Subject: Outside wall vent hood for bathroom fans

Hello,

We supply hardware shops and small builders. We need a wall vent hood that carries a bathroom fan's air out through an outside wall. It is a cheap shelf product, and we expect to sell 50,000 a year. It is not for clothes dryers.

The installer drills a 108 mm hole, fits the hood from outside with No. 8 wood screws and caulks round it. Indoors, the crimped end of standard 4 in round duct (101.6 mm) pushes at least 25 mm into it. It should suit walls up to 200 mm thick and still leave 50 mm showing indoors for screws and tape. People tug and shove the duct, so allow 100 N either way.

On the wall it should cover no more than 180 x 180 mm and stand out no more than 130 mm. Please keep it under 0.9 kg, because it is held up with one hand on a ladder.

Fans run up to about 50 l/s. We want at least 6,000 mm² of free area when the vent is open. When the fan stops, the vent must close by itself, without power, to check cold draughts. Our weakest fans have little pressure to spare, so it must open by at least 10 degrees, or the equivalent, at 13 Pa (about 0.05 in of water).

Birds and mice must stay out even while the fan runs, so no opening in the air path may be wider than 6.5 mm. Rain must not get into the wall, and the hood must stand gales of 40 m/s.

Inspectors want nothing combustible passing through the wall. The hood should last ten years outdoors, and owners will often paint it to match the house.

Regards,
Purchasing

## Design

**What 13 Pa can lift**

The weakest fan sets the hardest limit. On a 101.6 mm bore (8,107 mm²) with a hinge 54.5 mm above its centre, 13 Pa gives 0.000013 × 8,107 × 54.5 = 5.7 N mm. Whatever closes the vent must yield to that.

The other loads are:
- **Duct:** 100 N along the pipe, either way.
- **Wind:** at 40 m/s the pressure is about 0.96 kPa. On a roof of at most 136 x 155 mm that is 20 N; I take 25 N.
- **Weather and fire:** outdoor use, paint, and nothing combustible.

**Choosing the layout**

| Question | Options | Choice and reason |
|---|---|---|
| Material | Plastic, aluminium, galvanised steel | Steel. Plastic burns. Aluminium costs more, and a flap of it at about a third of the weight would lift in much lighter draughts. |
| Closing | Sprung flap, several slats, one weighted flap | One flap. Its weight and hinge friction use 5.1 of the 5.7 N mm, so a spring has no room. Slats multiply the pivots. |
| Pest guard | Mesh across the mouth, mesh across the port | Port. Fixed mesh in the mouth would bar the way to the lower wall screws. The price is that the flap seats on mesh. |
| Pipe joint | Lip alone, lip with riveted tabs | Both. A lip on the plate's front holds against a pull from indoors, but not against a push. |

The result is a flat wall plate with a pipe behind it, and mesh, flap and hood in front.

**Sheet thin enough to lift**

Plate and hood are 0.6 mm sheet, and the flap and pipe are 0.5 mm. The whole unit weighs 0.72 kg. In 1 mm sheet the pipe alone would go from about 0.38 to 0.76 kg and the total would pass 0.9 kg.

The flap has about 12,650 mm² of sheet: 12,650 × 0.5 × 0.00785 = 50 g, or 0.49 N. Its centre of gravity lies about 48 mm below the hinge and 1.3 mm in front of it. At 10 degrees the weight's moment is 0.49 × (48 sin 10° + 1.3 cos 10°) = 4.7 N mm, which needs 10.6 Pa, or 11.6 Pa with hinge friction of 0.4. In 0.6 mm sheet it would need 12.6 and 13.7 Pa, and the weakest fan might not open it.

**A hinge without a pin**

The flap's top edge is rolled into a bead 4.2 mm across. Two lugs on the plate pass through slots in the flap and curl round the bead, with 5.0 mm eyes. The 0.4 mm of radial play allows for stamped curls, paint and dirt.

The lugs hang from the plate's top edge, which is folded forward. The plate therefore needs no window behind the hinge, where water could reach the wall.

At rest, weight closes the flap with 0.49 × 1.3 = 0.64 N mm. Friction at 0.4 resists with 0.49 × 0.4 × 2.1 = 0.41 N mm. The hood stops the flap at 49.5 degrees, well short of horizontal, so it always falls back.

**Mesh as guard and seat**

Quarter-inch mesh of 0.6 mm wire has 5.75 mm openings and leaves (5.75/6.35)² = 82% of the bore free, or 6,650 mm². It lies on the pipe's lip and on four pads pressed 0.5 mm high, level with the lip.

The flap's rim overlaps the bore by 7.2 mm at the sides and below. Up each side it rests on one upright wire.

**Getting the pipe through a 108 mm hole**

Four tabs, cut from the port's own metal, bend back along the pipe and take one rivet each. What enters the wall's hole measures 105.6 mm over the rivets and 106.7 mm at the tab roots.

Pushing the duct puts about 25 N on each rivet. Over at least 3.4 mm² of shank that is 7 MPa.

The pipe's lip is 113 mm across and covers the notches beside the tabs, whose corners lie 54.5 mm from the axis. Condensate that reaches this end therefore leaves on the outdoor side.

The pipe's seam is grooved outward, because an inward one would stand 1.5 mm into the 101.6 mm bore, in the duct's way. At 50.8 + 4 x 0.5 = 52.8 mm from the axis it clears the 108 mm hole. The port has a notch for it, 10 mm wide, with corners 53.5 mm from the axis and so under the lip. Where the lip's ends meet they leave a slit of about 2 mm, so the notch is filled from behind with neutral-cure silicone, which doesn't attack zinc.

**A hood from one blank**

The roof slopes 48.5 degrees from the wall and runs through corner facets into the sides, with no seam between them. The mouth covers about 13,800 mm² in plan, 1.7 times the bore. About 11,000 mm² of it lies behind the tip of the fully open flap.

Flat ribs 2 mm high stiffen the mouth's free edges. Hems grip the plate on both sides and along the top. The top hem keeps the hood from sliding down, and a button in each side hem enters a hole in the plate and keeps it from sliding up.

**Pieces and processes at 50,000 a year**

This volume pays for dies. Laser cutting and hand folding would put labour into every unit.

| Piece | Material | Process | What it asks of the shape |
|---|---|---|---|
| Wall plate | Galvanised DX51D, 0.6 mm | Progressive die | One thickness, reliefs beside the tabs, a notch for the pipe's seam |
| Hood | Same | Progressive die, hems closed at assembly | Unfolds flat; sloped rib walls; slits where flanges meet |
| Flap | Galvanised DX51D, 0.5 mm | Blanked, dished, trimmed, edge rolled | Gentle 26 degree bevel, play at the hinge |
| Pipe | Galvanised DX51D, 0.5 mm | Notched and hooked in a die, rolled, seam locked and grooved outward, then drilled | Rivet holes made after rolling, so that they stay round |
| Mesh | Galvanised wire | Bought, cut to size | Cut between wires |
| Rivets, 4 | Zinc-plated C10C steel | Bought, 1/8 in semi-tubular | Access to the bore |
| Seal at the seam | Neutral-cure silicone | Bought, applied by nozzle | A notch that is open at the back |

The sheet comes phosphated, ready for paint.

**Order of assembly**

1. Pass the pipe through the port from the front, with its seam in the notch.
2. Rivet the tabs while the bore is open, then turn the pipe's lip onto the plate.
3. Lay the mesh on and tack weld it to the pads.
4. Hang the flap on the straight lugs and curl them.
5. Fit the hood as the last piece, since it would block the hinge tools. Close its hems and punch the buttons.
6. Fill the seam's notch with silicone from behind.

**Check against the brief**

| Target | Verdict |
|---|---|
| 4 in duct, 25 mm overlap | Met: with the seam grooved outward, the 101.6 mm bore is clear where the duct enters, for about 260 mm up to the rivets |
| 108 mm hole | Met: 106.7 mm at most |
| 200 mm wall, 50 mm showing | Met: about 79 mm shows |
| 180 x 180 mm face, 130 mm out | Met: 159 x 145 mm, 118 mm |
| Under 0.9 kg | Met: 0.72 kg |
| 6,000 mm² free area | Met: 6,650 mm² through the mesh, with the flap fully open; a weak fan opens it less |
| 50 l/s | Pressure loss to be tested |
| 10 degrees at 13 Pa | Not shown yet: 10.6 Pa with a free hinge, 11.6 Pa with friction of 0.4, if the full pressure still acts across the bore at 10 degrees. Paint and thick sheet may add only 12% to the flap's weight. To be measured on a painted flap from the thickest sheet allowed; if it fails, the flap needs thinner sheet |
| Closes by itself | Met on paper, 0.64 against 0.41 N mm; to be tested with paint and dirt |
| Openings up to 6.5 mm | Met: 5.75 mm |
| 100 N on the duct | To be tested; I estimate first local yield near 120 N, at a tab notch |
| 40 m/s gale, rain, ten years | To be tested; for the ten years, the zinc thickness on sheet, mesh and rivets must first be worked out and specified |
| No. 8 screws from outside | Met: four 5 mm holes |
| Nothing combustible | Met: only steel passes through the wall; the silicone stays at the plate |
| Can be painted | The phosphated sheet is meant for it; the painted hinge is to be tested |
| Cheap | Not costed |

**Trade-offs I accept**

- The 0.5 mm flap doesn't share the hood's stock, and the suction that starts to lift it is a sixth lower than for one of 0.6 mm.
- Outdoor suction of about 1.4 Pa can start to lift the flap. When shut on mesh it checks draughts but isn't airtight; I estimate 5% of the port stays open. The brief gives no limit for this leak, so the buyer must still be asked whether it will do.
- The mesh can't be removed. It is brushed from the mouth or from the duct's end.
- The lower screws need a long bit, reaching in under the hood.
- Each top corner of the hood has two 0.6 mm relief slits. Water that enters there runs down the plate's outer face.

**Open points**

The tests named in the check come before release, and the rain test must include the seam's notch. The cost and the zinc thickness have still to be worked out, and the buyer has still to be asked about the leak past the shut flap.

design.py (build123d, millimetres) builds the pieces and their assembly, and ends with product, the parts list, where each made piece names the folder of its shop programs. Its other words: bodies: what moves as one, the first standing still; joins: how the copies of a body hold; joints: a tree, each at 0 in the pose drawn; holds_by: the pair that keeps a setting, or hand, or load; stops: copies that meet at the end of a range; order: each copy with the way it comes from, and how far; show: about six seconds of the product at work; stands: false if it is held, hung or bolted down; mounted: what a wall, door or bench holds; set: formed after fitting; yearly: how many are made in a year; spec: the ratings, loads, sizes and flows of such a product.

FILE: design.py
"""Wall exhaust hood for 4 in duct, with gravity flap, screen and 11 in pipe.
The plate's back is x = 0, the hood stands out toward +x, and its mouth looks down."""
from math import acos, cos, degrees, radians, sin, tan

from build123d import *


T, PIPE_T = 0.6, 0.5  # stock sheets at the two ends of 26 gauge, which is 0.55 with its zinc
BEND_R = 0.6
RELIEF = 1  # slot or land beside a bend

# Pipe
BORE, PIPE_L = 101.6, 279.4  # takes the crimped end of a 4 in round duct
PIPE_R = BORE / 2 + PIPE_T
SEAM_AT, SEAM_W = 45, 5.5  # lock seam, pressed flat and grooved outward, between the top tab and the next
LIP_R, LIP_BEND_R = 56.5, 0.5  # the pipe's end is flanged onto the plate's face, over the notches of the tabs
SEAM_L = PIPE_L + T - LIP_BEND_R

# Wall plate
PLATE_W, PLATE_H = 157, 143
PORT_Z = PLATE_H / 2
PORT_D = 2 * (PIPE_R + LIP_BEND_R)  # the pipe passes through
TOP_W, TOP_Z = 126, 144  # the top edge is folded forward, and the hood is hemmed over it
FOLD_GAP_W, FOLD_GAP_Z = 36, 129  # cut-out in the fold, for the pipe's lip
TABS, TAB_W, TAB_L, TAB_CORNER = 4, 19, 23.5, 3
TAB_ROOT = PIPE_R + T + BEND_R + RELIEF
NOTCH_R, NOTCH_W = PIPE_R + 3 * PIPE_T + LIP_BEND_R, 10  # in the port, for the pipe's seam; under the lip, and sealed from behind
SCREW_D, SCREW_Y, SCREW_Z = 5, 52, 139  # four No. 8 wall screws: two in the top hem, two through the screen's lower pads
BUTTON_D, BUTTON_H, BUTTON_Y = 4, 0.5, 73.5  # each side hem is button-punched from behind into a hole of the plate

# Rivets: 1/8 in semi-tubular, as set
RIVET_D, RIVET_X, GRIP = 3.1, 14, 1.2
HEAD_D, HEAD_H, HOLLOW_D, ROLL_H = 5.5, 0.9, 2.3, 0.5
RIVET_HOLE, TAB_HOLE = 3.3, 3.6  # the tab's is wider, for the scatter of its bend
RIVET_PLACES = [Rot(360 / TABS * i, 0, 0) * Pos(-RIVET_X, 0, PIPE_R) for i in range(TABS)]

# Hinge: two lugs hang from the plate's fold and curl round the flap's rolled top edge
BEAD_R, BEAD_CURL = 1.6, 290
EYE_R, EYE_CURL, LUG_W, LUG_Y = 2.5, 300, 7, 33
HINGE_X, HINGE_Z = 2 * T + EYE_R, 126

# Screen: 1/4 in welded mesh
MESH, WIRE_D, ROWS, COLUMNS, STUB, SCREEN_Z = 6.35, 0.6, 17, 19, 2.5, 69
WIRE_SINK = 0.1  # crossing wires are welded into each other
PAD_D, PAD_AT = 10, 7.5 * MESH  # a pad under each corner, as high as the pipe's lip and centred on an opening
SCREEN_X = T + PIPE_T
SEAT_X = SCREEN_X + 2 * WIRE_D - WIRE_SINK

# Flap
FLAP_T = PIPE_T  # in the hood's sheet it would be too heavy for the weakest fan
FLAP_R, SLOT_W, SLOT_H = 58, 8, 3.5
DISH_R, BEVEL, BEVEL_R = 50, 26, 2  # the bevel runs on up both sides, so that the lip seats there too
BEAD_W = 2 * (DISH_R - RELIEF)
FLAP_OPEN = 49.5  # degrees, to the roof

# Hood, inside sizes
HOOD_W, APEX_Z = 136, 134
ROOF_ANGLE, SIDE_TAPER, MOUTH_RISE = 48.5, 7.5, 15
ROOF_TOP_W, ROOF_TIP_W, SIDE_REACH = 132, 82, 98
CREASE_R, FLANGE_R, HEM_W = 3, 1.5, 10
SIDE_TOP, FLANGE_START = 125.5, 2  # the side flanges end below the creases; flanges leave their walls this far from the plate
SLIT = T  # between a flange and the corner, which runs on to the plate
RIB_H, RIB_W, RIB_CORNER, RIB_EDGE = 2, 11, 1, 12.5
SIDE_RIB_L, SIDE_RIB_AT = 73, 50.5
ROOF_RIB_L = 66
PANEL_W, PANEL_H, PANEL_AT = 31, 1, 78  # diamond in the middle of the roof

REACH = APEX_Z / (tan(radians(MOUTH_RISE)) + 1 / tan(radians(ROOF_ANGLE)))
ROOF_L = REACH / sin(radians(ROOF_ANGLE))
ROOF = Plane((T, 0, APEX_Z), x_dir=(0, 1, 0), z_dir=Vector(1, 0, 0).rotate(Axis.Y, -ROOF_ANGLE))
SIDES = [Plane((T, s * HOOD_W / 2, 0), x_dir=(1, -s * tan(radians(SIDE_TAPER)), tan(radians(MOUTH_RISE))),
               z_dir=Vector(0, s, 0).rotate(Axis.Z, -s * SIDE_TAPER)) for s in (1, -1)]
EMBOSSES = [(SIDES[0].location * Pos(SIDE_RIB_AT, -RIB_EDGE), SIDE_RIB_L, RIB_W, RIB_H),
            (SIDES[1].location * Pos(SIDE_RIB_AT, RIB_EDGE), SIDE_RIB_L, RIB_W, RIB_H),
            (ROOF.location * Pos(0, RIB_EDGE - ROOF_L), ROOF_RIB_L, RIB_W, RIB_H),
            (ROOF.location * Pos(0, -PANEL_AT) * Rot(0, 0, 45), PANEL_W, PANEL_W, PANEL_H)]

# Bent sections. A step is a straight length, or a bend: (inside radius, degrees to the left).
TAB = [RELIEF, (BEND_R, -90), TAB_L - BEND_R]
LIP = [(LIP_BEND_R, 90), LIP_R - PORT_D / 2]
FOLD = [TOP_Z - PLATE_H, (0, -180), TOP_Z - HINGE_Z - RELIEF]
LUG = [RELIEF, (EYE_R, EYE_CURL)]
BEAD = [(BEAD_R, BEAD_CURL)]
SIDE_HEM = [(T / 2, 180), HEM_W]
TOP_HEM = [(T, 180), HEM_W]


def section(start, heading, steps, t=T):
    """Cross-section of bent sheet, drawn along its middle line."""
    point, way = Vector(start), Vector(1, 0).rotate(Axis.Z, heading)
    with BuildSketch() as cut:
        for step in steps:
            with BuildLine():
                leg = JernArc(point, way, step[0] + t / 2, step[1]) if isinstance(step, tuple) else Line(point, point + way * step)
            trace(line_width=t)
            point, way = leg @ 1, leg % 1
    return cut.sketch


def setback(radius, angle, t=T):
    """From the start of a bend to the corner where its two middle lines would meet."""
    return (radius + t / 2) * tan(radians(angle / 2))


def corner_angle(a, b, c):
    """Of a triangle, between its sides a and b."""
    return degrees(acos((a * a + b * b - c * c) / (2 * a * b)))


def make_pipe():
    """Has its origin on its axis, in the plane of the plate's back."""
    layer = [BORE / 2 + n * PIPE_T for n in range(4)]  # inside radii of the seam's four layers, from the inside out
    lap, hook = degrees(SEAM_W / PIPE_R), PIPE_T / 2
    # The groove's shoulder lies close round the inner hook, so that the hooks cannot slide apart.
    to_hook, to_shoulder, apart = layer[1] + PIPE_T / 2, PIPE_R + BEND_R, 3 * hook + PIPE_T + BEND_R
    rise, groove = 180 - corner_angle(to_hook, apart, to_shoulder), corner_angle(to_hook, to_shoulder, apart)
    steps = [(layer[1], -lap), (hook, 180), (layer[3], lap), (3 * hook, rise), (BEND_R, groove - rise),
             (layer[0], 360 - groove), (hook, -180), (layer[2], -lap)]
    with BuildPart() as pipe:
        with BuildSketch(Plane.YZ.offset(-PIPE_L)):
            add(section((0, to_hook), 0, steps, PIPE_T), rotation=-SEAM_AT)
        extrude(amount=SEAM_L)
        with BuildSketch(Plane.XZ.rotated((groove - SEAM_AT, 0, 0))):
            add(section((SEAM_L - PIPE_L, PIPE_R - PIPE_T / 2), 0, LIP, PIPE_T))
        revolve(axis=Axis.X, revolution_arc=360 - groove)
        with Locations(*RIVET_PLACES):
            Cylinder(RIVET_HOLE / 2, 4 * T, mode=Mode.SUBTRACT)
    return pipe.part


def dimple(diameter, height):
    """What a round emboss adds to the sheet under z = 0, and what it takes away."""
    cone = Solid.make_cone(diameter / 2 + height, diameter / 2, height)
    return (cone, Mode.ADD), (Pos(0, 0, -T) * cone, Mode.SUBTRACT)


def make_wall_plate(fold=FOLD, lug=LUG):
    """The origin is the middle of the lower edge, at the back."""
    with BuildPart() as tab:
        with BuildSketch(Plane.XZ):
            add(section((T / 2, TAB_ROOT), -90, TAB))
        extrude(amount=TAB_W / 2, both=True)
        fillet(tab.edges().filter_by(Axis.Z).group_by(Axis.X)[0], TAB_CORNER)
        with Locations((-RIVET_X, 0, PIPE_R)):
            Cylinder(TAB_HOLE / 2, 4 * T, mode=Mode.SUBTRACT)
    with BuildPart() as edge:  # the fold and its two lugs
        with BuildSketch(Plane.XZ):
            add(section((T / 2, PLATE_H), 90, fold))
        extrude(amount=TOP_W / 2, both=True)
        with Locations((0, 0, FOLD_GAP_Z)):
            Box(2 * HINGE_X, FOLD_GAP_W, HEM_W, align=(Align.CENTER, Align.CENTER, Align.MAX), mode=Mode.SUBTRACT)
        with BuildSketch(Plane.XZ.offset(-LUG_Y), Plane.XZ.offset(LUG_Y)):
            add(section((T / 2, PLATE_H), 90, fold + lug))
        extrude(amount=LUG_W / 2, both=True)
    with BuildPart() as plate:
        with BuildSketch(Plane.YZ):
            Rectangle(PLATE_W, PLATE_H, align=(Align.CENTER, Align.MIN))
            with Locations((0, PORT_Z)):
                Circle(PORT_D / 2, mode=Mode.SUBTRACT)
                with PolarLocations(0, TABS):
                    Rectangle(TAB_ROOT, TAB_W + 2 * RELIEF, align=(Align.MIN, Align.CENTER), mode=Mode.SUBTRACT)
                with PolarLocations(0, 1, 90 - SEAM_AT - degrees(SEAM_W / PIPE_R / 2)):
                    Rectangle(NOTCH_R, NOTCH_W, align=(Align.MIN, Align.CENTER), mode=Mode.SUBTRACT)
            with Locations((-BUTTON_Y, PORT_Z), (BUTTON_Y, PORT_Z)):
                Circle(BUTTON_D / 2, mode=Mode.SUBTRACT)
        extrude(amount=T)
        with Locations(*[Location((0, 0, PORT_Z), (360 / TABS * i, 0, 0)) for i in range(TABS)]):
            add(tab.part)
        with Locations(Plane.YZ.location * Pos(0, SCREEN_Z, T)), GridLocations(2 * PAD_AT, 2 * PAD_AT, 2, 2):
            for cone, mode in dimple(PAD_D, PIPE_T):
                add(cone, mode=mode)
        add(edge.part)
        with BuildSketch(Plane.YZ):
            with Locations((-SCREW_Y, SCREW_Z), (SCREW_Y, SCREW_Z), (-PAD_AT, SCREEN_Z - PAD_AT), (PAD_AT, SCREEN_Z - PAD_AT)):
                Circle(SCREW_D / 2)
        extrude(amount=HINGE_X, mode=Mode.SUBTRACT)
    return plate.part


def flange_section(angle, width, hem, lift=0):
    """Flange of a wall that meets the plate at angle, lying lift above it. The origin is where the wall's inside meets the plate; x leaves the plate."""
    a, back, shift = radians(angle), setback(FLANGE_R, angle), setback(0, angle)
    lead, fall = (FLANGE_START - lift) / sin(a) - shift, lift / tan(a)
    start = (lift + T / 2 + lead * sin(a), shift - fall - lead * cos(a))
    return section(start, 90 + angle, [lead - back, (FLANGE_R, -angle), width + fall - shift - back, *hem])


def hood_shell(side_hem=SIDE_HEM, top_hem=TOP_HEM):
    """Roof, corner facets, sides and flanges, folded from one blank."""
    side = SIDES[0]
    tip, top = ROOF.from_local_coords((ROOF_TIP_W / 2, -ROOF_L)), ROOF.from_local_coords((ROOF_TOP_W / 2, 0))
    knee = side.origin + side.x_dir * (SIDE_REACH / side.x_dir.X)
    facet = Plane(tip, z_dir=(knee - tip).cross(top - tip))
    with BuildPart() as room:  # half of the air inside
        with BuildSketch(Plane.XZ):
            Polygon((T, 0), (tip.X, tip.Z), (T, APEX_Z), align=None)
        extrude(amount=-HOOD_W / 2)
        split(bisect_by=side, keep=Keep.BOTTOM)
        split(bisect_by=facet, keep=Keep.BOTTOM)
        fillet(room.faces().filter_by(facet)[0].edges().sort_by(SortBy.LENGTH)[-2:], CREASE_R)
        with BuildSketch(Plane.YZ):  # room for the flanges' bends; the corner between them stays
            Rectangle(TOP_W + 2 * SLIT, 2 * PLATE_H)
            Rectangle(PLATE_W, 2 * (SIDE_TOP + SLIT))
        extrude(amount=T + FLANGE_START, mode=Mode.SUBTRACT)
    with BuildPart() as shell:
        with BuildSketch(Plane(side.origin)):  # side flange, hemmed round the plate's edge
            add(flange_section(90 - SIDE_TAPER, (PLATE_W - HOOD_W) / 2, side_hem))
        extrude(amount=PLATE_H)
        with BuildSketch(Plane.YZ):  # its mitre
            Polygon((0, SIDE_TOP), (HOOD_W / 2 + 2 * FLANGE_R, SIDE_TOP), (PLATE_W / 2 - RELIEF, PLATE_H), (0, PLATE_H), align=None)
        extrude(amount=2 * HEM_W, both=True, mode=Mode.SUBTRACT)
        with BuildSketch(Plane.XZ.shift_origin(ROOF.origin)):  # top flange, hemmed over the plate's fold
            add(flange_section(ROOF_ANGLE, TOP_Z - APEX_Z, top_hem, lift=T))
        extrude(amount=-TOP_W / 2)
        thicken([f for f in room.faces() if f.normal_at().X > 0.1 and f.normal_at().Z > -0.5], T)  # roof, facet, side and their bends
        mirror(about=Plane.XZ)
    return shell.part


def make_hood(side_hem=SIDE_HEM, top_hem=TOP_HEM, buttons=(-BUTTON_Y, BUTTON_Y)):
    """Has the wall plate's origin."""
    with BuildPart() as hood:
        add(hood_shell(side_hem, top_hem))
        for place, length, width, height in EMBOSSES:
            for lift, mode in ((T, Mode.ADD), (0, Mode.SUBTRACT)):
                with BuildSketch(Plane(place).offset(lift)):
                    RectangleRounded(length + 2 * height, width + 2 * height, RIB_CORNER + height)
                extrude(amount=height, taper=45, mode=mode)
        for y in buttons:
            for cone, mode in dimple(BUTTON_D - 2 * BUTTON_H, BUTTON_H):
                add(Plane.YZ * Pos(y, PORT_Z) * cone, mode=mode)
        with BuildSketch(Plane.YZ):
            with Locations((-SCREW_Y, SCREW_Z), (SCREW_Y, SCREW_Z)):
                Circle(SCREW_D / 2)
        extrude(amount=HINGE_X, both=True, mode=Mode.SUBTRACT)
    return hood.part


def dish(height, lip):
    """The flap before it is trimmed: a flat middle, and a U-shaped bevel that brings its lip down on the screen."""
    corner, slope = setback(BEVEL_R, BEVEL, FLAP_T), (HINGE_X + BEAD_R - SEAT_X) / sin(radians(BEVEL))
    with BuildPart() as sheet:
        with BuildSketch(Plane.XZ):
            add(section((BEAD_R + FLAP_T / 2, PORT_Z - HINGE_Z), -90, [DISH_R - corner, (BEVEL_R, -BEVEL), slope - 2 * corner, (BEVEL_R, BEVEL), lip], FLAP_T))
        revolve(axis=Axis((0, 0, PORT_Z - HINGE_Z), (1, 0, 0)), revolution_arc=90)
        mirror(about=Plane.XZ)
        extrude(sheet.faces().group_by(Axis.Z)[-1], amount=height)
    return sheet.part


def make_flap(bead=BEAD):
    """The origin lies on the hinge's axis."""
    with BuildPart() as flap:
        add(dish(HINGE_Z - PORT_Z, FLAP_R - DISH_R))
        with BuildSketch(Plane.YZ):
            with Locations((0, PORT_Z - HINGE_Z)):
                Circle(FLAP_R)
                Rectangle(2 * FLAP_R, HINGE_Z - PORT_Z, align=(Align.CENTER, Align.MIN))
        extrude(amount=HINGE_X, both=True, mode=Mode.INTERSECT)
        with BuildSketch(Plane.XZ):
            add(section((BEAD_R + FLAP_T / 2, 0), 90, bead, FLAP_T))
        extrude(amount=BEAD_W / 2, both=True)
        with Locations((BEAD_R, -LUG_Y, 0), (BEAD_R, LUG_Y, 0)):
            Box(FLAP_T, SLOT_W, SLOT_H, align=(Align.MIN, Align.CENTER, Align.MAX), mode=Mode.SUBTRACT)
    return flap.part


def make_screen():
    """Lies on z = 0."""
    with BuildPart() as screen:
        with Locations((0, 0, WIRE_D / 2)), GridLocations(0, MESH, 1, ROWS):
            Cylinder(WIRE_D / 2, (COLUMNS - 1) * MESH + 2 * STUB, rotation=(0, 90, 0))
        with Locations((0, 0, 1.5 * WIRE_D - WIRE_SINK)), GridLocations(MESH, 0, COLUMNS, 1):
            Cylinder(WIRE_D / 2, (ROWS - 1) * MESH + 2 * STUB, rotation=(90, 0, 0))
    return screen.part


def make_rivet():
    """The head bears on z = 0, and the rolled end on z = -GRIP."""
    with BuildPart() as rivet:
        with BuildSketch(Plane.XZ):
            with BuildLine():
                Polyline((HEAD_D / 2, 0), (RIVET_D / 2, 0), (RIVET_D / 2, -GRIP), (HEAD_D / 2, -GRIP))
                SagittaArc((HEAD_D / 2, -GRIP), (HOLLOW_D / 2, -GRIP), ROLL_H)
                Polyline((HOLLOW_D / 2, -GRIP), (HOLLOW_D / 2, -T), (0, 0), (0, HEAD_H))
                TangentArc((0, HEAD_H), (HEAD_D / 2, 0), tangent=(1, 0))
            make_face()
        revolve(axis=Axis.Z)
    return rivet.part


if __name__ == "__main__":
    rivet = make_rivet()
    # The heads lie outside on the upper and lower tab, and the hollow ends on the side tabs.
    head_out, head_in = Pos(-RIVET_X, 0, PIPE_R + T), Pos(-RIVET_X, 0, PIPE_R + T - GRIP) * Rot(180, 0, 0)
    assembly = Compound(children=[
        Location() * make_wall_plate(),  # Wall plate-1
        Location() * make_hood(),  # Hood-1
        Pos(0, 0, PORT_Z) * make_pipe(),  # Pipe-1
        Plane.YZ.location * Pos(0, SCREEN_Z, SCREEN_X) * make_screen(),  # Screen-1
        Pos(HINGE_X, 0, HINGE_Z) * make_flap(),  # Flap-1
        *[Pos(0, 0, PORT_Z) * Rot(360 / TABS * i, 0, 0) * (head_in if i % 2 else head_out) * rivet for i in range(TABS)],  # Rivet
    ])

STEEL = {"material": "galvanised steel DX51D", "finish": "zinc steel"}  # paint grade: phosphated matt grey at the mill
product = {
    "name": "Wall exhaust hood, 4 in, with flap, screen and 11 in pipe",
    "yearly": 50000,
    "pieces": {
        "Wall plate": {"folder": "wall_plate", **STEEL, "set": True},  # its lugs are curled round the flap's bead
        "Hood": {"folder": "hood", **STEEL, "set": True},  # its hems are closed on the plate and button-punched
        "Flap": {"folder": "flap", **STEEL},
        "Pipe": {"folder": "pipe", **STEEL, "set": True},  # its lip is rolled out and pressed onto the plate
        "Screen": {"bought": "welded wire mesh, galvanised, 1/4 in x 0.6 mm", **STEEL, "grams": 9},
        "Rivet": {"bought": "semi-tubular rivet 1/8 x 7/64 in, zinc plated", "material": "cold-heading steel C10C", "finish": "zinc steel", "set": True},
    },
    "bodies": {"frame": ["Wall plate-1"], "flap": ["Flap-1"]},
    "joins": [["Hood-1", "Wall plate-1", "crimp"],  # three closed hems, locked by two buttons
              ["Pipe-1", "Wall plate-1", "stake"],  # the lip
              ["Screen-1", "Wall plate-1", "weld"],  # resistance tack welds on the four pads
              *[[f"Rivet-{i + 1}", sheet, "stake"] for i in range(TABS) for sheet in ("Wall plate-1", "Pipe-1")]],
    "joints": [{"name": "swing", "type": "hinge", "on": "frame", "moves": "flap", "at": [HINGE_X, 0, HINGE_Z], "axis": [0, -1, 0],
                "range": [0, FLAP_OPEN], "holds_by": "load"}],  # the fan's air opens it, its weight shuts it
    "stops": [{"joint": "swing", "at": 0, "between": ["Flap-1", "Screen-1"]},
              {"joint": "swing", "at": FLAP_OPEN, "between": ["Flap-1", "Hood-1"]}],
    "order": [{"put": ["Wall plate-1"]},
              {"put": ["Pipe-1"], "from": [1, 0, 0], "travel": 300},  # through the port, where the tabs' bends lead it in
              {"put": ["Rivet-1"], "from": [0, 0, 1], "travel": 6},
              {"put": ["Rivet-2"], "from": [0, 1, 0], "travel": 6},
              {"put": ["Rivet-3"], "from": [0, 0, -1], "travel": 6},
              {"put": ["Rivet-4"], "from": [0, -1, 0], "travel": 6},
              {"put": ["Screen-1"], "from": [1, 0, 0], "travel": 20},  # once the pipe is flanged
              {"put": ["Flap-1"], "from": [1, 0, 0], "travel": 20},  # over the straight lugs, which are then curled
              {"put": ["Hood-1"], "from": [1, 0, 0], "travel": 25}],  # the three hems are closed last
    "show": [{"move": {"swing": 20}, "seconds": 1}, {"move": {"swing": FLAP_OPEN}, "seconds": 1.5}, {"move": {"swing": 35}, "seconds": 1},
             {"move": {"swing": FLAP_OPEN}, "seconds": 1}, {"move": {"swing": 0}, "seconds": 1.5}],
    "stands": False,
    "mounted": ["Wall plate-1", "Hood-1"],  # the upper wall screws pass through both
    "spec": {"size": [round(PIPE_L + REACH), round(PLATE_W + 3 * T), round(TOP_Z + 2 * T)], "grams": 720,
             "flows": [{"of": "air", "bar": 0.001, "in": [5 - PIPE_L, 0, PORT_Z], "out": [50, 0, 25],
                        "open": {"swing": FLAP_OPEN}, "shut": {"swing": 0}}],  # shut on the mesh, about 5% of the port stays open
             "loads": [{"on": "Pipe-1", "newtons": 100, "way": [-1, 0, 0]},  # a duct is pulled off
                       {"on": "Pipe-1", "newtons": 100, "way": [1, 0, 0]},  # a duct is pushed in
                       {"on": "Hood-1", "newtons": 25, "way": ROOF.z_dir * -1}]},  # a gale of 40 m/s on the roof
}
